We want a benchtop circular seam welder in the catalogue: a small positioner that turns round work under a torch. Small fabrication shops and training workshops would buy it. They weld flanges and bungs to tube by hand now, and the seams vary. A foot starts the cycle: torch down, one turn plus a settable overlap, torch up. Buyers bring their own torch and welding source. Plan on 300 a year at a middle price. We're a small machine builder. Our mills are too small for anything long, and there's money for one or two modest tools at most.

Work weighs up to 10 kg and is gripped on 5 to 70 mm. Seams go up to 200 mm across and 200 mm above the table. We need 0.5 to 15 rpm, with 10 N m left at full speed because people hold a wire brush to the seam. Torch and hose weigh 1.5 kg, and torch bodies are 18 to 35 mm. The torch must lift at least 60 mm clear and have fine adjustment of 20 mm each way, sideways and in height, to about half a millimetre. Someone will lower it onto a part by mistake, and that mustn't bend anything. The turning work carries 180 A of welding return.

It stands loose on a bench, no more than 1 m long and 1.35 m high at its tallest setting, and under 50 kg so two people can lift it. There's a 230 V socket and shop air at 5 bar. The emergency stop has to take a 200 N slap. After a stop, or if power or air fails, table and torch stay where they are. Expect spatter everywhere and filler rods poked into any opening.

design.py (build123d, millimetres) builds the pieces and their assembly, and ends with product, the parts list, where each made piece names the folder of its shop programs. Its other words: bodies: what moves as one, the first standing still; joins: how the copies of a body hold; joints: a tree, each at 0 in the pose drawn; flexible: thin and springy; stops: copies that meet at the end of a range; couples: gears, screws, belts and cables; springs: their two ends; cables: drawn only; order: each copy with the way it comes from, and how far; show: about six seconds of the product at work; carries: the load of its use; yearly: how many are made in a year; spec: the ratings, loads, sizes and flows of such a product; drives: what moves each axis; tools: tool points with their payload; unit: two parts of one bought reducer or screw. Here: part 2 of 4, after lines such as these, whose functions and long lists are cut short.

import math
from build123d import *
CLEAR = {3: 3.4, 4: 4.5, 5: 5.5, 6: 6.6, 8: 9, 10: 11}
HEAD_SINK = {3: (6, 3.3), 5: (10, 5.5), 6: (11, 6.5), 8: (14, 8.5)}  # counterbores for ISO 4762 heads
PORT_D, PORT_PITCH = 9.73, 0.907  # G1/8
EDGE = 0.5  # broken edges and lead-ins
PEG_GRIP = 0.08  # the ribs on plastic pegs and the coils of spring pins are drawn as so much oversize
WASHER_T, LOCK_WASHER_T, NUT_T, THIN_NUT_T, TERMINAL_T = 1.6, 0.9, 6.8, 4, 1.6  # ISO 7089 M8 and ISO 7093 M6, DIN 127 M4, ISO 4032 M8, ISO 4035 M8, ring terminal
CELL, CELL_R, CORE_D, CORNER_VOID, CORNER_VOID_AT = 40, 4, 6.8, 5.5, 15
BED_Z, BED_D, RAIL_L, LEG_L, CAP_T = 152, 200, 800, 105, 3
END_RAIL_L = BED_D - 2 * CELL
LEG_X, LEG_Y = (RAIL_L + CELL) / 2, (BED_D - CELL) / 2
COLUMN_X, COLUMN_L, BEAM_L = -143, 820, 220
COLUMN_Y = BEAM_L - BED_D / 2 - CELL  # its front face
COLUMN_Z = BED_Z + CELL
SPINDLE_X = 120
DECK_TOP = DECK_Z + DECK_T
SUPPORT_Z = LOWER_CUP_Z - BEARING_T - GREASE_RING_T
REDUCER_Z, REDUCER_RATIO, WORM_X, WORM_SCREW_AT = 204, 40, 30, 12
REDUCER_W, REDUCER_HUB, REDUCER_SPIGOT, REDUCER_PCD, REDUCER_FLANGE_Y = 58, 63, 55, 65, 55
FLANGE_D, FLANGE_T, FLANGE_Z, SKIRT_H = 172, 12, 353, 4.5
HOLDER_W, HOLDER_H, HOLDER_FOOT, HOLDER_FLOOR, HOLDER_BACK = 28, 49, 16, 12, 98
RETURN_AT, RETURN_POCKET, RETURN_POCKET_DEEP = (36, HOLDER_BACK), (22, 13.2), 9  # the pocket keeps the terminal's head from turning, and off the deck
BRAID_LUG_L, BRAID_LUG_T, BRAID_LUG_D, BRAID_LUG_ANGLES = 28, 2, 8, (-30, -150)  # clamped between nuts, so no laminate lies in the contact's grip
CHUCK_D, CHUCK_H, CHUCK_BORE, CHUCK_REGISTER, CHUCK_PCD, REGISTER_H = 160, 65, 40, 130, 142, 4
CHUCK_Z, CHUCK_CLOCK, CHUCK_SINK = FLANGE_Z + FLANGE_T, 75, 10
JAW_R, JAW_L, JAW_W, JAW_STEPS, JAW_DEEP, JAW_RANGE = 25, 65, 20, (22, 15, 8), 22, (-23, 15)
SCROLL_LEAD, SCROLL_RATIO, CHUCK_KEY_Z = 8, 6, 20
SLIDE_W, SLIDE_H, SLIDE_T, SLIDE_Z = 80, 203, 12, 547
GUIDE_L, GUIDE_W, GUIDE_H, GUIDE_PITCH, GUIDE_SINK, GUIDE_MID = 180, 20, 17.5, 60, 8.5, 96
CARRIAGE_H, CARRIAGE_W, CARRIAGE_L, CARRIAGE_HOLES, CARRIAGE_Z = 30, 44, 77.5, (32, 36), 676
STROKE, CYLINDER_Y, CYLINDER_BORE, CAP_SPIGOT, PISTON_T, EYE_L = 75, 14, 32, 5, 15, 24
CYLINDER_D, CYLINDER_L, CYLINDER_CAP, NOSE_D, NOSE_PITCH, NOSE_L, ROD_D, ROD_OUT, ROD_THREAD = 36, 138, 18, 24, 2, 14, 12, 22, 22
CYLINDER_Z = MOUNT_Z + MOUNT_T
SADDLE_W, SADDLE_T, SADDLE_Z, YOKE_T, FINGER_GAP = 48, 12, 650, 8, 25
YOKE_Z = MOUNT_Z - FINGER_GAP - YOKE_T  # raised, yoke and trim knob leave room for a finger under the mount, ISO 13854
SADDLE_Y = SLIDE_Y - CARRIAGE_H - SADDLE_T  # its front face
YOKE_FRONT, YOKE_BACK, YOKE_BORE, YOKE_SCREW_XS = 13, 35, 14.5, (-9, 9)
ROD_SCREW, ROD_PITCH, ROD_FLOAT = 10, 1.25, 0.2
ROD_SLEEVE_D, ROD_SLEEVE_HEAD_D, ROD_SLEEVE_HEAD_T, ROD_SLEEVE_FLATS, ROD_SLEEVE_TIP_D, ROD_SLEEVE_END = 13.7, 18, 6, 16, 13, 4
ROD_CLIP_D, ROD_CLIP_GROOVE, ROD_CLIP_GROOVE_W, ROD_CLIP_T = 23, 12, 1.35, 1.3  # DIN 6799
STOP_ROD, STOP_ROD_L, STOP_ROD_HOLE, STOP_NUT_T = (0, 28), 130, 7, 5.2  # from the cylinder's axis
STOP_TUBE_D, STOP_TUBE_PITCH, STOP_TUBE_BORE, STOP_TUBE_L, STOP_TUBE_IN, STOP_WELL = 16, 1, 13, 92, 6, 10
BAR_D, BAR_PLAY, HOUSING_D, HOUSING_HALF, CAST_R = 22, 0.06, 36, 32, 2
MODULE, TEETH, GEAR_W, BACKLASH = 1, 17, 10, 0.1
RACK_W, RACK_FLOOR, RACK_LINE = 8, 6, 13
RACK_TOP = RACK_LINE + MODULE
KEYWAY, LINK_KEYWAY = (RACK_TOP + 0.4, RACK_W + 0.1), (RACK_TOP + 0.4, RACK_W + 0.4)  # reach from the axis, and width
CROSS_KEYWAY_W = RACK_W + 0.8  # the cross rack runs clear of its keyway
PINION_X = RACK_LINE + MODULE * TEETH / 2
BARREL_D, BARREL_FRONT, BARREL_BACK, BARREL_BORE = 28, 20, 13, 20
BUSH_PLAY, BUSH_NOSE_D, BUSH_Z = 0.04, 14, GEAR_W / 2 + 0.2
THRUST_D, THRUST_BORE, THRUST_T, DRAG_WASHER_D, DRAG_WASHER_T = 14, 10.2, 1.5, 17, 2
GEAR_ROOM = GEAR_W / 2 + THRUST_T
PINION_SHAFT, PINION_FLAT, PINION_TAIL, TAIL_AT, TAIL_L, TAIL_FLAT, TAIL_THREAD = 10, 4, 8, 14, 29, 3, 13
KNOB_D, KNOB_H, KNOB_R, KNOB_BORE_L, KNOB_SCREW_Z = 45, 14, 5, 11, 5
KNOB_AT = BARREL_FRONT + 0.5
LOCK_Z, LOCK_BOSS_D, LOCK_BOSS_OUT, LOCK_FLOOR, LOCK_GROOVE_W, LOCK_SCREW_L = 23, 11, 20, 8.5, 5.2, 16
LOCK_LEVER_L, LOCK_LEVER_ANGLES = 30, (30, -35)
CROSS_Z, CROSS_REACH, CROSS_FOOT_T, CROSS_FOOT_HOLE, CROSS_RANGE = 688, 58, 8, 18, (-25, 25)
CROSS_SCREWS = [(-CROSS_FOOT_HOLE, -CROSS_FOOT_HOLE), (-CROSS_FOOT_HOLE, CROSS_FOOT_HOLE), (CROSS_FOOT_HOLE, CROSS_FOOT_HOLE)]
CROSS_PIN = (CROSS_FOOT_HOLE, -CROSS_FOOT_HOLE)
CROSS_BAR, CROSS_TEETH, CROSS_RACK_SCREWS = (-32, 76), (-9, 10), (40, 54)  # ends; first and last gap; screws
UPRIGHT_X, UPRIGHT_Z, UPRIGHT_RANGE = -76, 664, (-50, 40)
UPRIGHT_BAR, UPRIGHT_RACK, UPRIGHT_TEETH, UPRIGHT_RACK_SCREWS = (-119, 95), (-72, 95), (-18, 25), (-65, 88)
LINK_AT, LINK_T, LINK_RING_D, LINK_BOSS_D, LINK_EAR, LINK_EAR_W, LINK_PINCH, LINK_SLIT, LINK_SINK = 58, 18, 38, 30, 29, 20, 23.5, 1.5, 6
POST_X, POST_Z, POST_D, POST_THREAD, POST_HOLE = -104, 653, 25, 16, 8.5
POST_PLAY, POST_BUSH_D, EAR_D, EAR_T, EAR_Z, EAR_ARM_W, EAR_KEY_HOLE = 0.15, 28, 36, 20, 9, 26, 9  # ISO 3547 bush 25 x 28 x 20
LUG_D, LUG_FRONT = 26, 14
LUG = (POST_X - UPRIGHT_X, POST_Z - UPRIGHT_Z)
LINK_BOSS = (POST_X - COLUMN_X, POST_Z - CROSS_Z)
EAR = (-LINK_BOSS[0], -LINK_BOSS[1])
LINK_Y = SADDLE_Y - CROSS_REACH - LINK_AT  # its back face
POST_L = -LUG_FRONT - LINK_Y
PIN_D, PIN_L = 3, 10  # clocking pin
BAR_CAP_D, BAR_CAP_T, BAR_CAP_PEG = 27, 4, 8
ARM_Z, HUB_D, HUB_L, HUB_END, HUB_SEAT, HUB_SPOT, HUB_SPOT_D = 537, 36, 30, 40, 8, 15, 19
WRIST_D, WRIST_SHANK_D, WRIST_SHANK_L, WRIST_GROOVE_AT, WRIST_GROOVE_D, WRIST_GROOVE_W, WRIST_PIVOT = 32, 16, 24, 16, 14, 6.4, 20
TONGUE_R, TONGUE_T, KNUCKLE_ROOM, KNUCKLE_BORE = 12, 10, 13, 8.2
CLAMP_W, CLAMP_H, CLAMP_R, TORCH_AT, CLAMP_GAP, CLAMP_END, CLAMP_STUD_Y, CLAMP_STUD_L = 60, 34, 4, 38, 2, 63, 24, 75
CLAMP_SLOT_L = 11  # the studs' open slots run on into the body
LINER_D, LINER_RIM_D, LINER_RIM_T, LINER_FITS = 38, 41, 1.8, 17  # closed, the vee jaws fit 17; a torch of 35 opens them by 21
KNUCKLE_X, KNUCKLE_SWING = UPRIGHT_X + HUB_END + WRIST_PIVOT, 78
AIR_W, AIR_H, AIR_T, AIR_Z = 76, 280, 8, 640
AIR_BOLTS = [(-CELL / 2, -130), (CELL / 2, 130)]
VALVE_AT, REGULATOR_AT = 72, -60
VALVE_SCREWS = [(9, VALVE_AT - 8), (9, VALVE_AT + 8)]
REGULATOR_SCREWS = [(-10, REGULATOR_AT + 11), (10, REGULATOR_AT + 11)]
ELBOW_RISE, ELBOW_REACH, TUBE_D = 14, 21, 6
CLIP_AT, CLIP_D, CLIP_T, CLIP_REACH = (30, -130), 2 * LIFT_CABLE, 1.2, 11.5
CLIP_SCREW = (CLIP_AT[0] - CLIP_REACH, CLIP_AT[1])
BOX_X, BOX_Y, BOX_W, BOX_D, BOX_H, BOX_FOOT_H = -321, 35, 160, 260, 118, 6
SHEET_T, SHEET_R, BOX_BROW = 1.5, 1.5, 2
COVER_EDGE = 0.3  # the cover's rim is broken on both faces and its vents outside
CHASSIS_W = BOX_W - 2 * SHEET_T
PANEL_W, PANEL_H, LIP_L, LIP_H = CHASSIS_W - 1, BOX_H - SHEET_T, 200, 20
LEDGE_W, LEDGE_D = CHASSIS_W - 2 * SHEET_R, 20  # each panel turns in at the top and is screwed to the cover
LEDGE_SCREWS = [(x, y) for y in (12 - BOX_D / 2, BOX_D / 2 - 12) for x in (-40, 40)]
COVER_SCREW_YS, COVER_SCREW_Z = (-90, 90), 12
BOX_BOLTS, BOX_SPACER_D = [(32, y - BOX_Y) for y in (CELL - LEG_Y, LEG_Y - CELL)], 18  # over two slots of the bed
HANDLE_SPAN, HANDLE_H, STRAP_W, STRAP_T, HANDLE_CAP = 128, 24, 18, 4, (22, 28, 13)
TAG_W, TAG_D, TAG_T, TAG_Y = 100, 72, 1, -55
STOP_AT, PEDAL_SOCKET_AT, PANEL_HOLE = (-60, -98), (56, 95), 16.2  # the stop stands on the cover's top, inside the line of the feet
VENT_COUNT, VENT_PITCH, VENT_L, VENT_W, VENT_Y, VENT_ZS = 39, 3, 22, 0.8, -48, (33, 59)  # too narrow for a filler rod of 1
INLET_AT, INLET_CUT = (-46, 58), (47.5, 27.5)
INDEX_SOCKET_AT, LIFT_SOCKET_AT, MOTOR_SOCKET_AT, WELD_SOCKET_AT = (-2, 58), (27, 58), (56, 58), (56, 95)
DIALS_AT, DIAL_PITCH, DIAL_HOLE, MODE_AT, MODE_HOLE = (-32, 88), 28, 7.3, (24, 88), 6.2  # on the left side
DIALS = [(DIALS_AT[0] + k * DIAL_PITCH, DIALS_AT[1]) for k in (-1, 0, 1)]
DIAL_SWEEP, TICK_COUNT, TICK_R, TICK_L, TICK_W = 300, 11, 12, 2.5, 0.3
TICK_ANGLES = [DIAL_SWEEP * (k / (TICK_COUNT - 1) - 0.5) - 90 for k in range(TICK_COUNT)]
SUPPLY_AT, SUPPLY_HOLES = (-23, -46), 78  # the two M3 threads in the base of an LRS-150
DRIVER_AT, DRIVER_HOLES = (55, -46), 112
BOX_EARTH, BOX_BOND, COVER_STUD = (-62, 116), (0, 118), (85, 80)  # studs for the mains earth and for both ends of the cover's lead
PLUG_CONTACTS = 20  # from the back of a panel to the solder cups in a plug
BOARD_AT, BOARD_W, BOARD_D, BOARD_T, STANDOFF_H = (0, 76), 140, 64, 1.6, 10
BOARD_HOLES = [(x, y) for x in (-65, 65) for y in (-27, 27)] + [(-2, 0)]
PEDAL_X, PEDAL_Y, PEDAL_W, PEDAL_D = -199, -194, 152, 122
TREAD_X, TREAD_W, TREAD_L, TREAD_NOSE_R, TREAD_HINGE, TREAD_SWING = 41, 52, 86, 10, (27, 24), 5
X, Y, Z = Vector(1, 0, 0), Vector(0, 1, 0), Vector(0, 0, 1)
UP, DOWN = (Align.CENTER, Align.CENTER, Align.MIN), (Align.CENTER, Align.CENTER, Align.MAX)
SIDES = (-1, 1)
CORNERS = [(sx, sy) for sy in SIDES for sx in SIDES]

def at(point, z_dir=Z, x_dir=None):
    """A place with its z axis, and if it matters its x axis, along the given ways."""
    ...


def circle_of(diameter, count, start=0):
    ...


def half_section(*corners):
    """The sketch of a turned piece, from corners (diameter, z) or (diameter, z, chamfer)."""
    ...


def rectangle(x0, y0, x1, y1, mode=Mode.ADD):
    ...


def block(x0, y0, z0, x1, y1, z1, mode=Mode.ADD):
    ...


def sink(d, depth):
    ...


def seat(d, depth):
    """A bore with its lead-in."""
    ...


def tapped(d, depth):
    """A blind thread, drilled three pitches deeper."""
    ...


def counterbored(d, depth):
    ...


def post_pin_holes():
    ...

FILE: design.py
def make_yoke():
    with BuildPart() as yoke:
        block(-SADDLE_W / 2, -YOKE_FRONT, 0, SADDLE_W / 2, YOKE_BACK, YOKE_T)
        fillet(yoke.edges().filter_by(Axis.Z).group_by(Axis.Y)[0], 10)
        Hole(YOKE_BORE / 2)  # the rod floats here
        with Locations(STOP_ROD):
            Hole(6 / 2)
        with Locations(*[(x, SADDLE_Y + SADDLE_T / 2 - CYLINDER_Y, YOKE_T) for x in YOKE_SCREW_XS]):
            counterbored(5, YOKE_T)
    return yoke.part


def make_rod_sleeve():
    """Covers the rod's thread with a cone that offers a finger no ledge; the yoke floats on its neck, over a clip."""
    low, top = -ROD_SLEEVE_END, CYLINDER_Z - ROD_OUT - YOKE_Z
    head, groove, neck = YOKE_T + ROD_FLOAT, -ROD_CLIP_T, ROD_CLIP_GROOVE_W - ROD_CLIP_T
    with BuildPart() as sleeve:
        revolve(half_section((ROD_SCREW - 1.2, low), (ROD_SLEEVE_D, low, EDGE), (ROD_SLEEVE_D, groove), (ROD_CLIP_GROOVE, groove), (ROD_CLIP_GROOVE, neck), (ROD_SLEEVE_D, neck), (ROD_SLEEVE_D, head),
                             (ROD_SLEEVE_HEAD_D, head), (ROD_SLEEVE_HEAD_D, head + ROD_SLEEVE_HEAD_T), (ROD_SLEEVE_TIP_D, top), (ROD_SCREW - 1.2, top)), Axis.Z)
        with Locations((0, 0, top)):
            sink(ROD_SCREW, ROD_THREAD + 2)
        Box(ROD_SLEEVE_FLATS, 2 * ROD_SLEEVE_HEAD_D, 3 * top, mode=Mode.INTERSECT)
    return sleeve.part


def make_rod_clip():
    with BuildPart() as clip:
        with BuildSketch():
            Circle(ROD_CLIP_D / 2)
            Circle(ROD_CLIP_GROOVE / 2, mode=Mode.SUBTRACT)
            rectangle(0, -5.2, ROD_CLIP_D, 5.2, Mode.SUBTRACT)
        extrude(amount=ROD_CLIP_T)
    return clip.part


def make_stop_tube():
    """Screws into the mount over the stop nuts, which close inside it."""
    with BuildPart() as tube:
        revolve(half_section((STOP_TUBE_BORE, 0), (STOP_TUBE_D, 0, 0.8), (STOP_TUBE_D, STOP_TUBE_L), (STOP_TUBE_BORE, STOP_TUBE_L)), Axis.Z)
    return tube.part


def guide_section(play):
    w, waist = GUIDE_W / 2 + play, 7.3 + play
    flank = [(w, 0), (w, 8), (waist, 10), (waist, 12), (w, 14), (w, GUIDE_H - 1 + play), (w - 1, GUIDE_H + play)]
    with BuildSketch(Plane.XZ) as section:
        Polygon(*flank, *[(-x, z) for x, z in flank[::-1]], align=None)
    return section.sketch


def make_guide_rail():
    with BuildPart() as rail:
        extrude(guide_section(0), GUIDE_L / 2, both=True)
        with Locations((0, 0, GUIDE_H)), GridLocations(1, GUIDE_PITCH, 1, 3):
            sink(6, GUIDE_H)
            sink(9.5, GUIDE_SINK)
    return rail.part


def make_guide_carriage():
    with BuildPart() as carriage:
        block(-CARRIAGE_W / 2, -25, 4.6, CARRIAGE_W / 2, 25, CARRIAGE_H)
        block(1 - CARRIAGE_W / 2, -CARRIAGE_L / 2, 4.6, CARRIAGE_W / 2 - 1, CARRIAGE_L / 2, CARRIAGE_H - 1.5)  # end caps and seals
        extrude(guide_section(0.1), CARRIAGE_L, both=True, mode=Mode.SUBTRACT)
        with Locations((0, 0, CARRIAGE_H)), GridLocations(*CARRIAGE_HOLES, 2, 2):
            sink(5, 7)
    return carriage.part


def make_cylinder_barrel():
    with BuildPart() as barrel:
        revolve(half_section((CYLINDER_BORE, CYLINDER_CAP), (CYLINDER_D, CYLINDER_CAP), (CYLINDER_D, CYLINDER_L - CYLINDER_CAP), (CYLINDER_BORE, CYLINDER_L - CYLINDER_CAP)), Axis.Z)
    return barrel.part


def cylinder_port(z):
    with Locations(at((CYLINDER_D / 2 - 1, 0, z), X)):
        sink(PORT_D, 7)
        Cylinder(8, 3, align=UP, mode=Mode.SUBTRACT)


def make_cylinder_head():
    with BuildPart() as head:
        revolve(half_section((ROD_D + 0.1, -NOSE_L), (NOSE_D, -NOSE_L, 1), (NOSE_D, 0), (CYLINDER_D, 0, EDGE), (CYLINDER_D, CYLINDER_CAP, EDGE),
                             (CYLINDER_BORE, CYLINDER_CAP), (CYLINDER_BORE, CYLINDER_CAP + CAP_SPIGOT), (ROD_D + 0.1, CYLINDER_CAP + CAP_SPIGOT)), Axis.Z)
        cylinder_port(CYLINDER_CAP / 2)
    return head.part


def make_cylinder_tail():
    low = CYLINDER_L - CYLINDER_CAP
    with BuildPart() as tail:
        revolve(half_section((0, low - CAP_SPIGOT), (CYLINDER_BORE, low - CAP_SPIGOT), (CYLINDER_BORE, low), (CYLINDER_D, low, EDGE), (CYLINDER_D, CYLINDER_L, 1.5),
                             (NOSE_D, CYLINDER_L), (NOSE_D, CYLINDER_L + EYE_L, 2), (0, CYLINDER_L + EYE_L)), Axis.Z)
        for s in SIDES:  # the unused pivot eye
            block(-NOSE_D, s * 8, CYLINDER_L + 3, NOSE_D, s * NOSE_D, CYLINDER_L + EYE_L, Mode.SUBTRACT)
        with Locations(at((0, 0, CYLINDER_L + EYE_L / 2), Y)):
            Hole(5)
        cylinder_port(CYLINDER_L - CYLINDER_CAP / 2)
    return tail.part


def make_piston_rod():
    low, high, end, piston = CYLINDER_CAP + CAP_SPIGOT + STROKE + 0.5, CYLINDER_L - CYLINDER_CAP - CAP_SPIGOT, -ROD_OUT - ROD_THREAD, CYLINDER_BORE - 0.1
    with BuildPart() as rod:
        revolve(half_section((0, end), (10, end, 0.8), (10, -ROD_OUT), (ROD_D, -ROD_OUT), (ROD_D, low), (piston, low), (piston, low + PISTON_T), (ROD_D, low + PISTON_T), (ROD_D, high), (0, high)), Axis.Z)
    return rod.part


def make_elbow(throttle=False):
    with BuildPart() as elbow:
        Cylinder(PORT_D / 2, 6, align=DOWN)
        with BuildSketch():
            RegularPolygon(6.5, 6, major_radius=False)
        extrude(amount=5)
        Cylinder(6.4, ELBOW_RISE + 6.4, align=UP)
        if throttle:
            revolve(half_section((0, 20), (4, 20), (4, 24), (9, 24), (9, 28, EDGE), (0, 28)), Axis.Z)
        with Locations(at((ELBOW_REACH, 0, ELBOW_RISE), X)):
            Cylinder(6, ELBOW_REACH, align=DOWN)
            sink(TUBE_D, 15)
    return elbow.part


def make_reed_switch():
    with BuildPart() as switch:
        Cylinder(CYLINDER_D / 2 + 0.4, 8)  # its band
        block(-4, CYLINDER_D / 2, -4, 4, CYLINDER_D / 2 + 9, 22)
        Hole(CYLINDER_D / 2)
    return switch.part


# Rack trims


def trim_bosses(casting, lock_z):
    """The pinion barrel and the lock boss that both housings carry on their sleeve."""
    with Locations(at((PINION_X, BARREL_BACK, 0), -Y, X)):
        Cylinder(BARREL_D / 2, BARREL_FRONT + BARREL_BACK, align=UP)
    fillet(casting.edges().filter_by(GeomType.BSPLINE), CAST_R)
    with Locations(at((0, 0, lock_z), -Y, X)):
        Cylinder(LOCK_BOSS_D / 2, LOCK_BOSS_OUT, align=UP)
    fillet(casting.edges(Select.NEW), CAST_R / 2)


def trim_bores(lock_z, length, keyway):
    with Locations((0, 0, HOUSING_HALF)):
        seat(BAR_D, length)
    block(0, -keyway / 2, HOUSING_HALF - length, KEYWAY[0], keyway / 2, HOUSING_HALF, Mode.SUBTRACT)
    with Locations(at((PINION_X, -BARREL_FRONT, 0), -Y, X)):
        seat(BARREL_BORE, BARREL_FRONT + GEAR_ROOM)
        sink(PINION_SHAFT, BARREL_FRONT + BARREL_BACK)
    with Locations(at((0, -LOCK_BOSS_OUT, lock_z), -Y)):
        sink(5, LOCK_BOSS_OUT)


def ear_outline():
    """The post slides in this ear, 52 from the bar, and so the arm's 4 N m bear on a bush with 77 N and not on the rack."""
    with BuildSketch(Plane.XY.offset(EAR_Z)) as outline:
        SlotCenterPoint(Vector(EAR) / 2, EAR, EAR_ARM_W)
        with Locations(EAR):
            Circle(EAR_D / 2)
        fillet(outline.edges().filter_by(GeomType.LINE).vertices().sort_by_distance(EAR)[:2], 2 * CAST_R)
    return outline.sketch


def cross_casting():
    with BuildPart() as casting:
        with BuildSketch(Plane.XY.offset(-CROSS_REACH)):
            RectangleRounded(SADDLE_W, SADDLE_W, 5)
        extrude(amount=CROSS_FOOT_T)
        with Locations((0, 0, HOUSING_HALF)):
            Cylinder(HOUSING_D / 2, HOUSING_HALF + CROSS_REACH, align=DOWN)
        fillet(casting.edges().filter_by(lambda edge: edge.is_closed), CAST_R)
        trim_bosses(casting, LOCK_Z)
        extrude(ear_outline(), EAR_T)
    return casting.part


def make_cross_housing():
    with BuildPart() as housing:
        add(cross_casting())
        trim_bores(LOCK_Z, HOUSING_HALF + CROSS_REACH, CROSS_KEYWAY_W)
        with Locations((*EAR, EAR_Z + EAR_T)):
            seat(POST_BUSH_D, EAR_T)
        with Locations((*CROSS_SCREWS[1], EAR_Z + EAR_T)):
            sink(EAR_KEY_HOLE, EAR_T)  # the way to the screw behind it
        with Locations(*[at((x, y, -CROSS_REACH), -Z) for x, y in CROSS_SCREWS]):
            sink(CLEAR[5], CROSS_FOOT_T)
        with Locations(at((*CROSS_PIN, -CROSS_REACH), -Z)):
            sink(PIN_D, CROSS_FOOT_T)
    return housing.part


def upright_casting():
    with BuildPart() as casting:
        Cylinder(HOUSING_D / 2, 2 * HOUSING_HALF)
        fillet(casting.edges().filter_by(GeomType.CIRCLE), CAST_R)
        with BuildSketch(Plane.XZ.offset(-BARREL_BACK)):  # the lug for the post
            with Locations(LUG):
                Circle(LUG_D / 2)
            rectangle(LUG[0], LUG[1] - LUG_D / 2, 0, LUG[1] + LUG_D / 2)
        extrude(amount=LUG_FRONT + BARREL_BACK)
        fillet(casting.edges(Select.NEW), CAST_R)
        trim_bosses(casting, -LOCK_Z)
        with BuildSketch(Plane.XZ.offset(LUG_FRONT)), Locations(LUG):  # a full face for the post
            Circle(LUG_D / 2)
        extrude(amount=-2 * CAST_R)
    return casting.part


def make_upright_housing():
    with BuildPart() as housing:
        add(upright_casting())
        trim_bores(-LOCK_Z, 2 * HOUSING_HALF, KEYWAY[1])  # no weight turns this bar, so its rack is its key
        with Locations(at((LUG[0], -LUG_FRONT, LUG[1]), -Y, X)):
            sink(POST_HOLE, LUG_FRONT + BARREL_BACK)
            post_pin_holes()
    return housing.part


def lock_groove(lock_z, travel):
    """The centres of the groove's ends, which meet the M5 lock screw at the ends of the travel."""
    play = (LOCK_GROOVE_W - 5) / 2
    return lock_z - travel[1] + play, lock_z - travel[0] - play


def rack_bar(ends, rack_from, screws, lock_z, travel):
    """A round bar with the rack's keyway, and the closed groove in which the lock screw bears and ends the travel."""
    d, groove = BAR_D - BAR_PLAY, lock_groove(lock_z, travel)
    with BuildPart() as bar:
        revolve(half_section((0, ends[0]), (d, ends[0], EDGE), (d, ends[1], EDGE), (0, ends[1])), Axis.Z)
        with BuildSketch(Plane.YZ.offset(RACK_FLOOR)):
            SlotCenterPoint((0, (rack_from + ends[1]) / 2), (0, ends[1]), RACK_W)
        extrude(amount=BAR_D, mode=Mode.SUBTRACT)
        with BuildSketch(Plane.XZ.offset(LOCK_FLOOR)):
            SlotCenterPoint((0, sum(groove) / 2), (0, groove[1]), LOCK_GROOVE_W)
        extrude(amount=BAR_D, mode=Mode.SUBTRACT)
        with Locations(*[at((RACK_FLOOR, 0, z), X) for z in screws]):
            tapped(3, 7)
    return bar.part


def make_cross_bar():
    with BuildPart() as bar:
        add(rack_bar(CROSS_BAR, CROSS_BAR[0], CROSS_RACK_SCREWS, LOCK_Z, CROSS_RANGE))
        with Locations((0, 0, CROSS_BAR[1])):
            sink(BAR_CAP_PEG, BAR_CAP_PEG + 1)
    return bar.part


def make_upright_bar():
    with BuildPart() as bar:
        add(rack_bar(UPRIGHT_BAR, UPRIGHT_RACK[0], UPRIGHT_RACK_SCREWS, -LOCK_Z, UPRIGHT_RANGE))
        with Locations(at((0, 0, UPRIGHT_BAR[0]), -Z, X)):
            tapped(8, POST_THREAD)
    return bar.part


def rack(ends, gaps, screws):
    slope, half = math.tan(math.radians(20)), math.pi * MODULE / 4
    root, tip = half - 1.25 * MODULE * slope, half + MODULE * slope
    with BuildPart() as strip:
        block(RACK_FLOOR, -RACK_W / 2, ends[0], RACK_TOP, RACK_W / 2, ends[1])
        with BuildSketch(Plane.XZ):
            with Locations(*[(RACK_LINE, k * math.pi * MODULE) for k in range(gaps[0], gaps[1] + 1)]):
                Polygon((-1.25 * MODULE, -root), (MODULE, -tip), (MODULE, tip), (-1.25 * MODULE, root), align=None)
        extrude(amount=RACK_W, both=True, mode=Mode.SUBTRACT)
        with Locations(*[at((RACK_TOP, 0, z), X) for z in screws]):
            counterbored(3, RACK_TOP - RACK_FLOOR)
    return strip.part


def make_cross_rack():
    return rack(CROSS_BAR, CROSS_TEETH, CROSS_RACK_SCREWS)


def make_upright_rack():
    return rack(UPRIGHT_RACK, UPRIGHT_TEETH, UPRIGHT_RACK_SCREWS)


def gear_section():
    """Involute teeth of 20 degrees, one of them on +x."""
    pitch_r, pressure = MODULE * TEETH / 2, math.radians(20)
    base_r, root_r, tip_r = pitch_r * math.cos(pressure), pitch_r - 1.25 * MODULE, pitch_r + MODULE

    def flank(r, tooth, side):
        roll = math.acos(min(base_r / r, 1))
        half = (math.pi * MODULE / 2 - BACKLASH) / (2 * pitch_r) + math.tan(pressure) - pressure - math.tan(roll) + roll
        angle = 2 * math.pi * tooth / TEETH + side * half
        return r * math.cos(angle), r * math.sin(angle)

    with BuildSketch() as gear:
        with BuildLine():
            for tooth in range(TEETH):
                for side in SIDES:
                    Line(flank(root_r, tooth, side), flank(base_r, tooth, side))
                    ThreePointArc(*[flank(r, tooth, side) for r in (base_r, pitch_r + 0.2, tip_r)])
                RadiusArc(flank(tip_r, tooth, -1), flank(tip_r, tooth, 1), -tip_r)
                RadiusArc(flank(root_r, tooth, 1), flank(root_r, tooth + 1, -1), -root_r)
        make_face()
    return gear.sketch


def make_pinion():
    shaft, end = PINION_SHAFT - 0.05, KNOB_AT + KNOB_BORE_L - 0.5
    with BuildPart() as pinion:
        revolve(half_section((0, -TAIL_L), (PINION_TAIL, -TAIL_L, 1), (PINION_TAIL, -TAIL_AT), (shaft, -TAIL_AT, 0.3), (shaft, end, EDGE), (0, end)), Axis.Z)
        extrude(gear_section(), GEAR_W / 2, both=True)
        block(PINION_FLAT, -shaft, KNOB_AT + 1, shaft, shaft, end, Mode.SUBTRACT)
        block(TAIL_FLAT, -shaft, -TAIL_L, shaft, shaft, -TAIL_AT, Mode.SUBTRACT)
    return pinion.part


def make_pinion_bush():
    """A slip fit, held by retaining compound."""
    outside = BARREL_BORE - BUSH_PLAY
    with BuildPart() as bush:
        revolve(half_section((PINION_SHAFT, BUSH_Z, EDGE), (BUSH_NOSE_D, BUSH_Z), (BUSH_NOSE_D, BUSH_Z + 1), (outside, BUSH_Z + 1, EDGE), (outside, BARREL_FRONT), (PINION_SHAFT, BARREL_FRONT)), Axis.Z)
    return bush.part


def make_drag_washer():
    """Turns with the pinion. On the height trim the nut sets a disc spring on it to 210 N: 0.4 N m of drag against the 0.22 of the hanging torch."""
    with BuildPart() as washer:
        with BuildSketch():
            Circle(DRAG_WASHER_D / 2)
            Circle(PINION_TAIL / 2 + 0.15, mode=Mode.SUBTRACT)
            rectangle(TAIL_FLAT + 0.15, -PINION_TAIL / 2, PINION_SHAFT / 2, PINION_TAIL / 2)
        extrude(amount=DRAG_WASHER_T)
    return washer.part


def make_trim_knob():
    with BuildPart() as knob:
        revolve(half_section((0, 0), (KNOB_D, 0, 1), (KNOB_D, KNOB_H), (0, KNOB_H)), Axis.Z)
        fillet(knob.edges().filter_by(GeomType.CIRCLE).sort_by(Axis.Z)[-1], KNOB_R)
        with Locations(at((0, 0, 0), -Z)):
            seat(PINION_SHAFT, KNOB_BORE_L)
        with Locations(at((KNOB_D / 2, 0, KNOB_SCREW_Z), X)):
            sink(5, KNOB_D / 2)
    return knob.part


def make_bar_cap():
    with BuildPart() as cap:
        Cylinder(BAR_CAP_D / 2, BAR_CAP_T, align=UP)
        fillet(cap.edges().sort_by(Axis.Z)[-1], 2)
        Cylinder((BAR_CAP_PEG + PEG_GRIP) / 2, BAR_CAP_PEG, align=DOWN)
    return cap.part


def link_outline():
    with BuildSketch() as outline:
        Circle(LINK_RING_D / 2)
        SlotCenterPoint(Vector(LINK_BOSS) / 2, LINK_BOSS, LINK_EAR_W)
        with Locations(LINK_BOSS):
            Circle(LINK_BOSS_D / 2)
        rectangle(-LINK_EAR, -LINK_EAR_W / 2, 0, LINK_EAR_W / 2)
        fillet([v for v in outline.edges().filter_by(GeomType.LINE).vertices() if v.X > 1 - LINK_EAR], 4.5)
    return outline.sketch


def make_link():
    with BuildPart() as link:
        extrude(link_outline(), LINK_T)
        with Locations(at((0, 0, 0), -Z)):
            seat(BAR_D, LINK_T)
        block(0, -LINK_KEYWAY[1] / 2, 0, -LINK_KEYWAY[0], LINK_KEYWAY[1] / 2, LINK_T, Mode.SUBTRACT)
        block(0, -LINK_SLIT / 2, 0, -LINK_EAR, LINK_SLIT / 2, LINK_T, Mode.SUBTRACT)
        with Locations(at((-LINK_PINCH, -LINK_EAR_W / 2, LINK_T / 2), -Y)):
            sink(CLEAR[5], LINK_EAR_W / 2)
            sink(5, LINK_EAR_W)
        with Locations(at((*LINK_BOSS, 0), -Z, X)):
            sink(POST_HOLE, LINK_T)
            post_pin_holes()
        with Locations((*LINK_BOSS, LINK_T)):
            sink(HEAD_SINK[8][0], LINK_SINK)
    return link.part


def make_post():
    with BuildPart() as post:
        revolve(half_section((0, 0), (POST_D - POST_PLAY, 0, EDGE), (POST_D - POST_PLAY, POST_L, EDGE), (0, POST_L)), Axis.Z)
        with Locations(at((0, 0, 0), -Z, X), at((0, 0, POST_L), Z, X)):
            tapped(8, POST_THREAD)
            post_pin_holes()
    return post.part


# Torch arm


def make_arm_hub():
    """The arm runs along z; the upright bar enters from +x. Swung to the front of the work, the torch is set to the seam's radius by the cross trim."""
    with BuildPart() as hub:
        revolve(half_section((0, -HUB_D / 2), (HUB_D, -HUB_D / 2, 3), (HUB_D, HUB_L, 1), (WRIST_D, HUB_L), (WRIST_D, HUB_END, EDGE), (0, HUB_END)), Axis.Z)
        with Locations((0, 0, HUB_END)):
            seat(WRIST_SHANK_D, WRIST_SHANK_L + 1)
        with Locations(at((HUB_D / 2, 0, 0), X)):
            sink(BAR_D, HUB_D / 2 - HUB_SEAT)
            sink(POST_HOLE, HUB_D)
        with Locations(at((-HUB_D / 2, 0, 0), -X)):
            sink(HUB_SPOT_D, HUB_D / 2 - HUB_SPOT)
        with Locations(at((0, -HUB_D / 2, HUB_END - WRIST_GROOVE_AT), -Y)):
            sink(6, HUB_D / 2)
    return hub.part


def make_wrist():
    shank, shoulder = WRIST_SHANK_D - 0.05, WRIST_PIVOT - KNUCKLE_ROOM
    low, high = (s * WRIST_GROOVE_W / 2 - WRIST_GROOVE_AT for s in SIDES)
    with BuildPart() as wrist:
        revolve(half_section((0, -WRIST_SHANK_L), (shank, -WRIST_SHANK_L, 1), (shank, low), (WRIST_GROOVE_D, low), (WRIST_GROOVE_D, high), (shank, high),
                             (shank, 0), (WRIST_D, 0, EDGE), (WRIST_D, shoulder), (2 * TONGUE_R, shoulder), (2 * TONGUE_R, WRIST_PIVOT), (0, WRIST_PIVOT)), Axis.Z)
        with Locations((0, 0, WRIST_PIVOT)):
            Sphere(TONGUE_R, arc_size1=0, align=None)
        block(-WRIST_D, 0, shoulder, WRIST_D, WRIST_D, WRIST_PIVOT + WRIST_D, Mode.SUBTRACT)  # half lap
        with Locations(at((0, 0, WRIST_PIVOT), Y)):
            sink(8, WRIST_D)
    return wrist.part


def make_clamp_body():
    """Its origin is the knuckle."""
    split = TORCH_AT - CLAMP_GAP / 2
    with BuildPart() as clamp:
        block(KNUCKLE_ROOM, -CLAMP_W / 2, -CLAMP_H / 2, split, CLAMP_W / 2, CLAMP_H / 2)
        fillet(clamp.edges().filter_by(Axis.X), CLAMP_R)
        with BuildSketch(Plane.XZ):
            Circle(TONGUE_R)
            rectangle(0, -TONGUE_R, KNUCKLE_ROOM, TONGUE_R)
            Circle(KNUCKLE_BORE / 2, mode=Mode.SUBTRACT)
        extrude(amount=TONGUE_T)
        with Locations((TORCH_AT, 0)):
            Hole(LINER_D / 2)
        with BuildSketch(Plane.YZ.offset(split)), GridLocations(CLAMP_W, 1, 2, 1):
            SlotCenterToCenter(CLAMP_W - 2 * CLAMP_STUD_Y, CLEAR[5])
        extrude(amount=-CLAMP_SLOT_L, mode=Mode.SUBTRACT)
        with Locations(*[at((split, s * CLAMP_STUD_Y, 0), X) for s in SIDES]):
            sink(5, split - KNUCKLE_ROOM)
    return clamp.part


def make_clamp_cap():
    with BuildPart() as cap:
        with BuildSketch(Plane.YZ.offset(TORCH_AT + CLAMP_GAP / 2)):
            RectangleRounded(CLAMP_W, CLAMP_H, CLAMP_R)
            with GridLocations(CLAMP_W, 1, 2, 1):  # open slots for the studs
                SlotCenterToCenter(CLAMP_W - 2 * CLAMP_STUD_Y, CLEAR[5], mode=Mode.SUBTRACT)
        extrude(amount=CLAMP_END - TORCH_AT - CLAMP_GAP / 2)
        with Locations((TORCH_AT, 0)):
            Hole(LINER_D / 2)
    return cap.part


def make_torch_jaw():
    """Half a turned plug with a vee of 120 degrees; the two jaws meet when the clamp is empty."""
    waist = CLAMP_H / 2 + 0.2
    half = waist + LINER_RIM_T
    deep, slope = LINER_FITS / 2 / math.sin(math.radians(60)), math.tan(math.radians(60))
    with BuildPart() as jaw:
        revolve(half_section((0, -half), (LINER_RIM_D, -half), (LINER_RIM_D, -waist), (LINER_D, -waist), (LINER_D, waist), (LINER_RIM_D, waist),
                             (LINER_RIM_D, half, EDGE), (0, half)), Axis.Z)
        block(0, -LINER_D, -half, LINER_D, LINER_D, half, Mode.SUBTRACT)
        with BuildSketch():
            Polygon((-deep, 0), (LINER_D - deep, -LINER_D * slope), (LINER_D - deep, LINER_D * slope), align=None)
        extrude(amount=half, both=True, mode=Mode.SUBTRACT)
    return jaw.part


# Air set


def make_air_plate():
    with BuildPart() as plate:
        with BuildSketch():
            RectangleRounded(AIR_W, AIR_H, 4)
            for d, places in ((CLEAR[6], AIR_BOLTS), (3, VALVE_SCREWS), (4, [*REGULATOR_SCREWS, CLIP_SCREW])):
                with Locations(*places):
                    Circle(d / 2, mode=Mode.SUBTRACT)
        extrude(amount=AIR_T)
    return plate.part


VALVE_PORTS = {"A": (9.5, 13.5), "B": (-9.5, 13.5), "P": (0, -13.5), "R": (-16, -13.5), "S": (16, -13.5)}


def valve_port(name, x_dir=Z):
    x, y = VALVE_PORTS[name]
    return at((x, y, 9), (0, y, 0), x_dir)


def make_valve():
    with BuildPart() as valve:
        block(-42, -13.5, 0, 42, 13.5, 18)
        with Locations(*[(y - VALVE_AT, -x) for x, y in VALVE_SCREWS]):
            Hole(3.3 / 2)
        with Locations(*map(valve_port, VALVE_PORTS)):
            sink(PORT_D, 8)
    return valve.part


def make_valve_coil():
    with BuildPart() as coil:
        block(42, -13.5, 0.2, 68, 12.5, 17.8)
        block(43, 12.5, 1, 68, 36, 17)  # its plug
        with Locations(at((68, 26, 9), X), at((68, 0, 9), X)):
            Cylinder(6, 8, align=UP)
    return coil.part


def make_silencer():
    with BuildPart() as silencer:
        Cylinder(PORT_D / 2, 6, align=DOWN)
        with BuildSketch():
            RegularPolygon(6.5, 6, major_radius=False)
        extrude(amount=5)
    return silencer.part


def make_regulator():
    with BuildPart() as regulator:
        block(-15, -16, 0, 15, 16, 30)
        with Locations(at((0, 16, 15), Y)):
            Cylinder(11, 26, align=UP)  # setting knob
        with Locations(at((0, -16, 15), -Y)):
            Cylinder(13, 38, align=UP)  # filter bowl and drain
            Cylinder(4, 48, align=UP)
        with Locations(*[at((s * 15, 0, 15), X * s) for s in SIDES]):
            sink(PORT_D, 8)
        with Locations(*[(x, y - REGULATOR_AT, 30) for x, y in REGULATOR_SCREWS]):
            sink(CLEAR[4], 30)
        with Locations((0, 0, 30)):
            sink(PORT_D, 11)  # gauge port
    return regulator.part


def make_pressure_gauge():
    with BuildPart() as gauge:
        revolve(half_section((0, -10), (4, -10), (4, -8), (PORT_D, -8, EDGE), (PORT_D, 8), (37, 8, 1.5), (37, 28), (39, 28), (39, 34, 0.8), (34, 34), (34, 29.5), (0, 29.5)), Axis.Z)
        Box(14, 14, 8, align=UP)
        block(-0.5, -5, 29.5, 0.5, 14, 30.2)  # pointer
    return gauge.part


def make_cable_clip():
    with BuildPart() as clip:
        with BuildSketch(Plane.XZ):
            rectangle(0, 0, CLIP_REACH + 5, 2 * CLIP_T)
            with Locations((0, CLIP_D / 2 + CLIP_T)):
                Circle(CLIP_D / 2 + CLIP_T)
                Circle(CLIP_D / 2, mode=Mode.SUBTRACT)
        extrude(amount=5, both=True)
        with Locations((CLIP_REACH, 0)):
            Hole(4.4 / 2)
    return clip.part


# Control box


def channel_section(plane, width, height):
    """Sheet bent to a U, open upward."""
    with BuildSketch(plane) as section:
        with Locations((0, height)):
            RectangleRounded(width, 2 * height, SHEET_R + SHEET_T)
            RectangleRounded(width - 2 * SHEET_T, 2 * (height - SHEET_T), SHEET_R, mode=Mode.SUBTRACT)
        rectangle(-width, height, width, 2 * height, Mode.SUBTRACT)
    return section.sketch


def near_panel(spot):
    return at((spot[0], -BOX_D / 2, spot[1]), -Y, X)


def far_panel(spot):
    return at((spot[0], BOX_D / 2, spot[1]), Y, X)


def left_side(spot):
    return at((-BOX_W / 2, *spot), -X, Y)


def make_box_chassis():
    with BuildPart() as chassis:
        extrude(channel_section(Plane((0, 0, PANEL_H), Y, -X), BOX_D, LEDGE_D), LEDGE_W / 2, both=True)
        block(-BOX_W, LEDGE_D - BOX_D / 2, 0, BOX_W, BOX_D / 2 - LEDGE_D, PANEL_H, Mode.SUBTRACT)
        extrude(channel_section(Plane.YZ, BOX_D, PANEL_H - SHEET_R - 2 * SHEET_T), PANEL_W / 2, both=True)
        for s in SIDES:
            block(s * (CHASSIS_W / 2 - SHEET_R - SHEET_T - 1), -LIP_L / 2 - 2, 0, s * BOX_W, LIP_L / 2 + 2, SHEET_T, Mode.SUBTRACT)  # leaves the lips' bend reliefs
        extrude(channel_section(Plane.XZ, CHASSIS_W, LIP_H), LIP_L / 2, both=True)
        with Locations(*[at((s * CHASSIS_W / 2, y, COVER_SCREW_Z), X * s) for s in SIDES for y in COVER_SCREW_YS], *[Pos(x, y, PANEL_H) for x, y in LEDGE_SCREWS]):
            sink(5.4, SHEET_T)  # M4 clinch nuts
        with Locations(near_panel(PEDAL_SOCKET_AT), *map(far_panel, (INDEX_SOCKET_AT, LIFT_SOCKET_AT, MOTOR_SOCKET_AT, WELD_SOCKET_AT))):
            sink(PANEL_HOLE, SHEET_T)
        with Locations(far_panel(INLET_AT)):
            Box(*INLET_CUT, SHEET_T, align=DOWN, mode=Mode.SUBTRACT)  # IEC 60320 C14 inlet
        with BuildSketch():
            with Locations(SUPPLY_AT), GridLocations(1, SUPPLY_HOLES, 1, 2):
                Circle(CLEAR[3] / 2)
            with Locations(DRIVER_AT), GridLocations(1, DRIVER_HOLES, 1, 2):
                Circle(CLEAR[4] / 2)
            with Locations(BOX_EARTH, BOX_BOND):  # bare of paint round these and the next two
                Circle(CLEAR[4] / 2)
            with Locations(*BOX_BOLTS):
                Circle(CLEAR[6] / 2)
            with Locations(BOARD_AT), Locations(*BOARD_HOLES):
                Circle(4.2 / 2)  # M3 clinch standoffs
        extrude(amount=SHEET_T, mode=Mode.SUBTRACT)
    return chassis.part

def bent_cover():
    """Lies on its top, as it is bent."""
    with BuildPart() as cover:
        extrude(channel_section(Plane.XZ, BOX_W, BOX_H), BOX_D / 2 + BOX_BROW, both=True)
        fillet(cover.edges().filter_by(Axis.X).group_by(Axis.Z)[-1], 2)
        with Locations(*[at((0, y, BOX_H - COVER_SCREW_Z), X) for y in COVER_SCREW_YS]):
            Hole(CLEAR[4] / 2)
        with GridLocations(1, HANDLE_SPAN, 1, 2):
            Hole(CLEAR[4] / 2)
        with Locations((-STOP_AT[0], STOP_AT[1])):  # the cover is turned over when it is fitted
            Hole(PANEL_HOLE / 2)
        with Locations(*LEDGE_SCREWS):
            Hole(CLEAR[4] / 2)
        with BuildSketch(Plane.YZ):
            with Locations(*[(y, BOX_H - z) for y, z in DIALS]):
                Circle(DIAL_HOLE / 2)
            with Locations((MODE_AT[0], BOX_H - MODE_AT[1])):
                Circle(MODE_HOLE / 2)
            with Locations(*[(VENT_Y, BOX_H - z) for z in VENT_ZS]), GridLocations(VENT_PITCH, 1, VENT_COUNT, 1):
                SlotOverall(VENT_L, VENT_W, rotation=90)
        extrude(amount=BOX_W, mode=Mode.SUBTRACT)
        with Locations(at((BOX_W / 2, COVER_STUD[0], BOX_H - COVER_STUD[1]), X)):
            sink(4, SHEET_T)  # M4 clinch stud
    return cover.part


def make_box_cover():
    with BuildPart() as cover:
        add(bent_cover())
        ends, hems = cover.faces().sort_by(Axis.Y), cover.faces().filter_by_position(Axis.Z, BOX_H - SHEET_T, BOX_H + SHEET_T)
        rim = ShapeList([ends[0], ends[-1], *hems]).edges().filter_by(lambda edge: edge.length > SHEET_T + COVER_EDGE)
        vents = cover.faces().sort_by(Axis.X)[-1].inner_wires().filter_by(lambda wire: wire.length > 2 * VENT_L)
        chamfer(rim + vents.edges(), COVER_EDGE)
    return cover.part


def make_dial_plate():
    with BuildPart() as plate:
        with BuildSketch():
            RectangleRounded(len(DIALS) * DIAL_PITCH + 2, DIAL_PITCH + 2, 3)
            with GridLocations(DIAL_PITCH, 1, len(DIALS), 1):
                Circle(DIAL_HOLE / 2, mode=Mode.SUBTRACT)
        extrude(amount=TAG_T)
        with BuildSketch(Plane.XY.offset(TAG_T)), GridLocations(DIAL_PITCH, 1, len(DIALS), 1):
            with PolarLocations(TICK_R, TICK_COUNT, TICK_ANGLES[0], DIAL_SWEEP, endpoint=True):
                Rectangle(TICK_L, TICK_W)
        extrude(amount=-TICK_W, mode=Mode.SUBTRACT)
    return plate.part


def make_rating_plate():
    with BuildPart() as plate:
        with BuildSketch():
            RectangleRounded(TAG_W, TAG_D, 4)
            with Locations((0, -HANDLE_SPAN / 2 - TAG_Y)):
                RectangleRounded(HANDLE_CAP[0] + 1, HANDLE_CAP[1] + 1, 4, mode=Mode.SUBTRACT)
        extrude(amount=TAG_T)
    return plate.part


def make_handle():
    """A strap between two end caps; lifted, it draws out of them and bows further."""
    end = (HANDLE_SPAN - HANDLE_CAP[1]) / 2 + 4
    with BuildPart() as handle:
        with BuildSketch(), GridLocations(1, HANDLE_SPAN, 1, 2):
            RectangleRounded(*HANDLE_CAP[:2], 4)
        extrude(amount=HANDLE_CAP[2])
        fillet(handle.edges().group_by(Axis.Z)[-1], 3)
        with BuildSketch(Plane.YZ):
            with BuildLine():
                under = ThreePointArc((-end, STRAP_T), (0, HANDLE_H - STRAP_T), (end, STRAP_T))
                over = ThreePointArc((-end, 2 * STRAP_T), (0, HANDLE_H), (end, 2 * STRAP_T))
                Line(under @ 0, over @ 0)
                Line(under @ 1, over @ 1)
            make_face()
        extrude(amount=STRAP_W / 2, both=True)
        with GridLocations(1, HANDLE_SPAN, 1, 2):
            Cylinder(4 / 2, 9, align=UP, mode=Mode.SUBTRACT)
    return handle.part


def make_control_board():
    with BuildPart() as board:
        Box(BOARD_W, BOARD_D, BOARD_T, align=UP)
        with Locations(*BOARD_HOLES):
            Hole(3.2 / 2)
    return board.part


def make_power_supply():
    with BuildPart() as supply:
        Box(97, 159, 30, align=UP)
        block(-48.5, 62.5, 6, 48.5, 79.5, 30, Mode.SUBTRACT)
        with Locations((0, 71, 6)), GridLocations(9.5, 1, 7, 1):
            Box(8.5, 13, 12, align=UP)  # terminals L, N, earth, 0 V, 0 V, 24 V, 24 V
        with GridLocations(1, SUPPLY_HOLES, 1, 2):
            Cylinder(3 / 2, 4, align=UP, mode=Mode.SUBTRACT)
    return supply.part


def make_terminal_cover():
    """Clips over the supply's terminals; the wires leave under its front edge."""
    with BuildPart() as cover:
        block(-34, 62.5, 14, 34, 78.7, 19.2)
        block(-32.75, 62.5, 14, 32.75, 77.5, 18, Mode.SUBTRACT)
    return cover.part


def make_stepper_driver():
    with BuildPart() as driver:
        Box(34, DRIVER_HOLES + 10, 3, align=UP)
        Box(34, DRIVER_HOLES - 16, 70, align=UP)
        with Locations((15, 0, 39)), Locations(*[(0, 0, 8 * k) for k in range(-3, 4)]):
            Box(10, DRIVER_HOLES, 5, mode=Mode.SUBTRACT)  # heat sink
        with Locations((-8, 0, 70)), GridLocations(1, 46, 1, 2):
            Box(10, 32, 8, align=UP)  # plug-in terminals
        with GridLocations(1, DRIVER_HOLES, 1, 2):
            Hole(CLEAR[4] / 2)
    return driver.part


def make_mains_inlet():
    with BuildPart() as inlet:
        Box(INLET_CUT[0] + 4, INLET_CUT[1] + 3.5, 3, align=UP)
        Box(INLET_CUT[0] - 0.4, INLET_CUT[1] - 0.4, 24, align=DOWN)
        fillet(inlet.edges().filter_by(Axis.Z), 2)
        block(-21.8, -12.3, -13.5, -5.2, 12.3, 3, Mode.SUBTRACT)
        with Locations((-15.5, -7, 1.5), (-15.5, 7, 1.5), (-11.5, 0, 1.5)):
            Box(4, 2, 33.5, align=DOWN)  # pins and their tabs
        block(7.7, -8.8, 3, 20.3, 8.8, 6)  # rocker
        with Locations((14, 0, -24)), GridLocations(7, 8, 2, 2):
            Box(4.8, 0.8, 8, align=DOWN)
        with BuildSketch(Plane.YZ):  # snaps
            w = INLET_CUT[1] / 2
            Polygon((-w - 0.7, -SHEET_T - 0.1), (0.2 - w, -8), (w - 0.2, -8), (w + 0.7, -SHEET_T - 0.1), align=None)
        extrude(amount=4, both=True)
    return inlet.part


def make_stop_switch():
    with BuildPart() as switch:
        revolve(half_section((0, -28), (15, -28), (15, -9.5), (16, -9.5), (16, 0), (20, 0), (20, 5, 1), (13.2, 5), (13.2, -4), (0, -4)), Axis.Z)
        with Locations((0, 0, -28)), GridLocations(8, 1, 2, 1):
            Box(2.8, 0.5, 6, align=DOWN)
    return switch.part


def make_stop_button():
    with BuildPart() as button:
        revolve(half_section((0, 0), (13, 0), (13, 10), (24, 10, 1), (24, 20), (0, 20)), Axis.Z)
        fillet(button.edges().filter_by(GeomType.CIRCLE).sort_by(Axis.Z)[-1], 6)
    return button.part


def make_socket(pins):
    """GX16; the panel's back lies on z = 0."""
    with BuildPart() as socket:
        revolve(half_section((0, -7.5), (16, -7.5), (16, -2.5), (19, -2.5), (19, 0), (16, 0), (16, 11.5, 0.4), (13.2, 11.5), (13.2, 1), (0, 1)), Axis.Z)
        with Locations((0, 0, -12)), PolarLocations(3.8, pins):
            Cylinder(0.75, 21.5, align=UP)
    return socket.part


def make_plug(pins):
    with BuildPart() as plug:
        revolve(half_section((0, 1), (12.9, 1), (12.9, 11.5), (16, 11.5), (16, 4.5), (19, 4.5), (19, 15, EDGE), (17, 15), (17, 29), (11, 32), (11, 40), (7, 40), (7, PLUG_CONTACTS), (0, PLUG_CONTACTS)), Axis.Z)
        with PolarLocations(3.8, pins):
            Cylinder(0.8, 11, align=UP, mode=Mode.SUBTRACT)
        for s in SIDES:
            block(s * 4, -2.5, 34, s * 8.5, 2.5, 39)  # cable clamp
    return plug.part


def make_potentiometer():
    with BuildPart() as pot:
        revolve(half_section((0, -8.5), (16.5, -8.5), (16.5, 0), (7, 0), (7, 7), (6, 7), (6, 20, EDGE), (0, 20)), Axis.Z)
        block(-3, 1.5, 10, 3, 3, 20, Mode.SUBTRACT)
        with Locations((0, 12, -3.5)), GridLocations(5, 1, 3, 1):
            Box(2.2, 12, 0.5)
    return pot.part


def make_dial_knob():
    with BuildPart() as knob:
        revolve(half_section((6, 0), (20, 0), (20, 16, 1), (0, 16), (0, 13), (6, 13)), Axis.Z)
        block(-3, 1.5, 3.5, 3, 3.5, 13)
        block(-0.5, -10, 15.5, 0.5, -3, 16, Mode.SUBTRACT)  # pointer
        with PolarLocations(10.4, 10):
            Cylinder(1.2, 16, align=UP, mode=Mode.SUBTRACT)
    return knob.part


def make_mode_switch():
    with BuildPart() as switch:
        Box(13, 8, 10, align=DOWN)
        revolve(half_section((0, 0), (6, 0), (6, 8), (2.7, 8), (3.2, 18, 1), (0, 18)), Axis.Z)
    return switch.part


def make_box_foot():
    with BuildPart() as foot:
        Cone(8.4, 10, BOX_FOOT_H, align=DOWN)
    return foot.part


def make_box_spacer():
    return make_washer(CLEAR[6], BOX_SPACER_D, BOX_FOOT_H)


def make_earth_lug():
    with BuildPart() as lug:
        Cylinder(4, TERMINAL_T, align=UP)
        block(0, -2, 0, 8, 2, TERMINAL_T)
        with Locations(at((14, 0, 2.2), X)):
            Cylinder(2.1, 7, align=DOWN)
            sink(2.6, 5)
        Hole(4.3 / 2)
    return lug.part


# Pedal


def make_pedal_tray():
    front, back = -PEDAL_D / 2, PEDAL_D / 2
    with BuildPart() as tray:
        with BuildSketch():
            RectangleRounded(PEDAL_W, PEDAL_D, 12)
        extrude(amount=30)
        with BuildSketch(Plane.YZ):  # the rim rises toward the cable
            Polygon((front, 0), (back, 0), (back, 26), (front, 10), align=None)
        extrude(amount=PEDAL_W, both=True, mode=Mode.INTERSECT)
        fillet(tray.faces().sort_by(Axis.Z)[-1].edges(), 4)
        with BuildSketch(Plane.YZ) as rib:  # keeps a foot off both treads at once
            Polygon((front + 4, 2), (back - 6, 2), (back - 6, 22), (back - 24, 38), (front + 30, 33), (front + 4, 9), align=None)
            fillet(rib.vertices().sort_by(Axis.Y)[-2:], 25)
        ridge = extrude(amount=6, both=True, mode=Mode.PRIVATE)
        add(ridge.fillet(3, ridge.edges().filter_by(Plane.YZ).filter_by_position(Axis.Z, 15, 40)))
        with Locations(*[(s * TREAD_X, TREAD_HINGE[0], 0) for s in SIDES]):
            block(-TREAD_W / 2 - 1.5, 4 - TREAD_L, 3, TREAD_W / 2 + 1.5, 11, 40, Mode.SUBTRACT)
            block(-18, -55, 3, 18, 4, 18)  # switch housing
            block(-TREAD_W / 2 + 2.7, -4, 3, TREAD_W / 2 - 2.7, 4, TREAD_HINGE[1] + 3)
            with Locations(at((0, 0, TREAD_HINGE[1]), X)):
                Cylinder(2, TREAD_W)
    return tray.part


def make_tread():
    """Its origin is its hinge."""
    with BuildPart() as tread:
        with BuildSketch(Plane.YZ) as side:
            Polygon((8 - TREAD_L, -14.2), (8, -14.2), (8, 9), (8 - TREAD_L, 5), align=None)
            fillet(side.vertices().sort_by_distance((-TREAD_L, 5))[0], TREAD_NOSE_R)
            fillet(side.vertices().sort_by_distance((8, 9))[0], 4)
        extrude(amount=TREAD_W / 2, both=True)
        fillet(tread.edges().filter_by(Plane.YZ).filter_by_position(Axis.Z, -12, 10), 3)
        with BuildSketch(Plane.YZ) as hollow:
            Polygon((10.5 - TREAD_L, -15), (5.5, -15), (5.5, 5), (-8, 5), (-8, 2), (10.5 - TREAD_L, 2), align=None)
            fillet(hollow.vertices().sort_by_distance((-TREAD_L, 2))[0], TREAD_NOSE_R - 2.5)
        extrude(amount=TREAD_W / 2 - 2.5, both=True, mode=Mode.SUBTRACT)
        with Locations(at((0, 0, 0), X)):
            Hole(2.1)
    return tread.part


# Fasteners


def hex_socket(across, top, depth):
    with BuildSketch(Plane.XY.offset(top)) as socket:
        RegularPolygon(across / 2, 6, major_radius=False)
    extrude(socket.sketch, -depth, mode=Mode.SUBTRACT)


def make_cap_screw(d, length):
    head, key = {3: (5.5, 2.5), 4: (7, 3), 5: (8.5, 4), 6: (10, 5), 8: (13, 6)}[d]
    with BuildPart() as screw:
        revolve(half_section((0, -length), (d, -length, min(0.12 * d, 0.6)), (d, 0), (head, 0), (head, d, 0.1 * d), (0, d)), Axis.Z)
        hex_socket(key, d, 0.55 * d)
    return screw.part


def make_button_screw(d, length):
    head, key = {3: (5.7, 2), 4: (7.6, 2.5), 6: (10.5, 4)}[d]
    with BuildPart() as screw:
        with BuildSketch(Plane.XZ):
            with BuildLine():
                Polyline((0.2 * head, 0.55 * d), (0, 0.55 * d), (0, -length), (0.4 * d, -length), (d / 2, 0.1 * d - length), (d / 2, 0), (head / 2, 0), (head / 2, 0.1 * d))
                RadiusArc((head / 2, 0.1 * d), (0.2 * head, 0.55 * d), -0.45 * head)
            make_face()
        revolve(axis=Axis.Z)
        hex_socket(key, 0.55 * d, 0.35 * d)
    return screw.part


def make_countersunk_screw(d, length):
    with BuildPart() as screw:
        revolve(half_section((0, -length), (d, -length, 0.1 * d), (d, -0.62 * d), (2.24 * d, 0), (0, 0)), Axis.Z)
        hex_socket(2.5, 0, 0.45 * d)
    return screw.part


def make_threaded_rod(d, length):
    with BuildPart() as rod:
        revolve(half_section((0, -length), (d, -length, 0.6), (d, 0), (0, 0)), Axis.Z)
    return rod.part


def make_set_screw(d, length):
    with BuildPart() as screw:
        add(make_threaded_rod(d, length))
        hex_socket(d / 2, 0, 0.9 * d)
    return screw.part


def make_nut(d, across, height):
    with BuildPart() as nut:
        with BuildSketch():
            RegularPolygon(across / 2, 6, major_radius=False)
        extrude(amount=height)
        revolve(half_section((d, 0), (1.2 * across, 0, min(0.08 * across, 0.4 * height)), (1.2 * across, height, min(0.08 * across, 0.4 * height)), (d, height)), Axis.Z, mode=Mode.INTERSECT)
    return nut.part


def make_hex_screw(length):
    with BuildPart() as screw:
        add(make_nut(0, 13, 5.3))
        add(make_threaded_rod(8, length))
    return screw.part


def make_stiff_nut():
    with BuildPart() as nut:
        add(make_nut(8, 13, NUT_T))
        revolve(half_section((8, NUT_T), (12.2, NUT_T), (10.4, 9.2), (8, 9.2)), Axis.Z)
    return nut.part


def make_dome_nut():
    with BuildPart() as nut:
        add(make_nut(8, 13, 6.4))
        Cylinder(6.15, 9.8, align=UP)
        with Locations((0, 0, 9.8)):
            Sphere(6.15, arc_size1=0, align=None)
        Cylinder(8 / 2, 9.6, align=UP, mode=Mode.SUBTRACT)
    return nut.part


def make_wing_nut(d):
    with BuildPart() as nut:
        Cone(d, 0.8 * d, 1.3 * d, align=UP)
        with BuildSketch(Plane.XZ) as wing:
            Polygon((0.6 * d, 0.2 * d), (2.6 * d, 1.4 * d), (2.4 * d, 2.6 * d), (1.3 * d, 2.6 * d), (0.6 * d, 1.2 * d), align=None)
            fillet(wing.vertices().sort_by(Axis.X)[-3:], 0.5 * d)
            mirror(about=Plane.YZ)
        extrude(amount=0.2 * d, both=True)
        Hole(d / 2)
    return nut.part


def make_lock_screw():
    """A clamping lever that stands over the trim knob; lifted, its handle turns freely to a new place."""
    with BuildPart() as lever:
        revolve(half_section((0, 0), (9, 0), (9, 4), (12, 4), (11, 20, 1), (0, 20)), Axis.Z)
        with BuildSketch(Plane.YZ), Locations((0, 15.5)):
            Ellipse(4, 3)
        with BuildSketch(Plane.YZ.offset(LOCK_LEVER_L)), Locations((0, 25)):
            Ellipse(3.5, 2.5)
        loft()
        add(make_threaded_rod(5, LOCK_SCREW_L))
    return lever.part


def make_washer(bore, outside, thickness):
    with BuildPart() as washer:
        Cylinder(outside / 2, thickness, align=UP)
        Hole(bore / 2)
    return washer.part


def make_disc_spring(outside, bore, thickness, height):
    """Stands on its rim."""
    with BuildPart() as spring:
        revolve(half_section((outside, 0), (outside, thickness), (bore, height), (bore, height - thickness)), Axis.Z)
    return spring.part


def make_pin(d, length, bore=0):
    with BuildPart() as pin:
        revolve(half_section((bore, 0), (d, 0, 0.1 * d), (d, length, 0.1 * d), (bore, length)), Axis.Z)
    return pin.part


def make_clinch_stud():
    with BuildPart() as stud:
        revolve(half_section((0, 0), (4, 0), (4, 10, EDGE), (0, 10)), Axis.Z)
    return stud.part


def make_clinch_nut():
    with BuildPart() as nut:
        revolve(half_section((4, -0.9), (5.4, -0.9), (5.4, 0), (7.9, 0), (7.9, 2), (4, 2)), Axis.Z)
    return nut.part


# Where the groups stand

BRACKETS = ([at((sx * RAIL_L / 2, sy * LEG_Y, BED_Z - CELL), -Z, X * -sx) for sx, sy in CORNERS]  # long rail to leg
            + [at((sx * LEG_X, sy * END_RAIL_L / 2, BED_Z - CELL), -Z, Y * -sy) for sx, sy in CORNERS]  # end rail to leg
            + [at((COLUMN_X + sx * CELL, sy * LEG_Y, BED_Z), Z, X * sx) for sx, sy in CORNERS]  # long rail to cross beam
            + [at((COLUMN_X + s * CELL / 2, COLUMN_Y, COLUMN_Z), Z, -Y) for s in SIDES]  # cross beam to column
            + [at((s * RAIL_L / 2, BED_D / 2 - 2 * CELL, BED_Z - CELL / 2), -Y, X * -s) for s in SIDES])  # rear rail to end rail
CROSSWISE = range(8, 12)  # the brackets whose upright leg crosses its slot
PEDESTAL = Pos(SPINDLE_X, 0, 0)
DECK = Pos(SPINDLE_X, 0, DECK_TOP)
RETURN = DECK * Pos(*RETURN_AT, HOLDER_FOOT)
BRAID_LUGS = [RETURN * Pos(0, 0, THIN_NUT_T + k * BRAID_LUG_T) * Rot(0, 0, angle) for k, angle in enumerate(BRAID_LUG_ANGLES)]
SUPPORT = DECK * at((0, 0, SUPPORT_Z), -Z, X)
REDUCER = Pos(SPINDLE_X, 0, REDUCER_Z)
MOTOR = REDUCER * at((WORM_X, REDUCER_FLANGE_Y, 0), -Y, X)
FLANGE = Pos(SPINDLE_X, 0, FLANGE_Z)
CHUCK = Pos(SPINDLE_X, 0, CHUCK_Z) * Rot(0, 0, CHUCK_CLOCK)
JAWS = [CHUCK * Rot(0, 0, angle) * Pos(JAW_R, 0, CHUCK_H) for angle in (0, 120, 240)]
CHUCK_KEYS = [CHUCK * at((x, y, CHUCK_KEY_Z), (x, y, 0), Z) for x, y in circle_of(CHUCK_D, 3, 60)]
SLIDE = at((COLUMN_X, COLUMN_Y, SLIDE_Z), -Y, X)
LIFT = Pos(COLUMN_X, CYLINDER_Y, 0)
CYLINDER = LIFT * Pos(0, 0, CYLINDER_Z)
THROTTLES = [CYLINDER * at((CYLINDER_D / 2 - 1, 0, z), X, Z) for z in (CYLINDER_CAP / 2, CYLINDER_L - CYLINDER_CAP / 2)]
REED = CYLINDER * Pos(0, 0, CYLINDER_CAP + 8) * Rot(0, 0, 40)
SADDLE = at((COLUMN_X, SADDLE_Y + SADDLE_T, CROSS_Z), -Y, X)
CROSS = at((COLUMN_X, SADDLE_Y - CROSS_REACH, CROSS_Z), -Y, -X)
UPRIGHT = Pos(UPRIGHT_X, 0, UPRIGHT_Z)
PINIONS = [housing * at((PINION_X, 0, 0), -Y, -X) for housing in (CROSS, UPRIGHT)]
LINK = at((COLUMN_X, LINK_Y, CROSS_Z), -Y, X)
POST = at((POST_X, -LUG_FRONT, POST_Z), -Y, X)
HUB = at((UPRIGHT_X, 0, ARM_Z), X, Z)
KNUCKLE = Pos(KNUCKLE_X, 0, ARM_Z)
AIR = at((COLUMN_X, COLUMN_Y + CELL, AIR_Z), Y, -X)
VALVE = AIR * at((0, VALVE_AT, AIR_T), Z, Y)
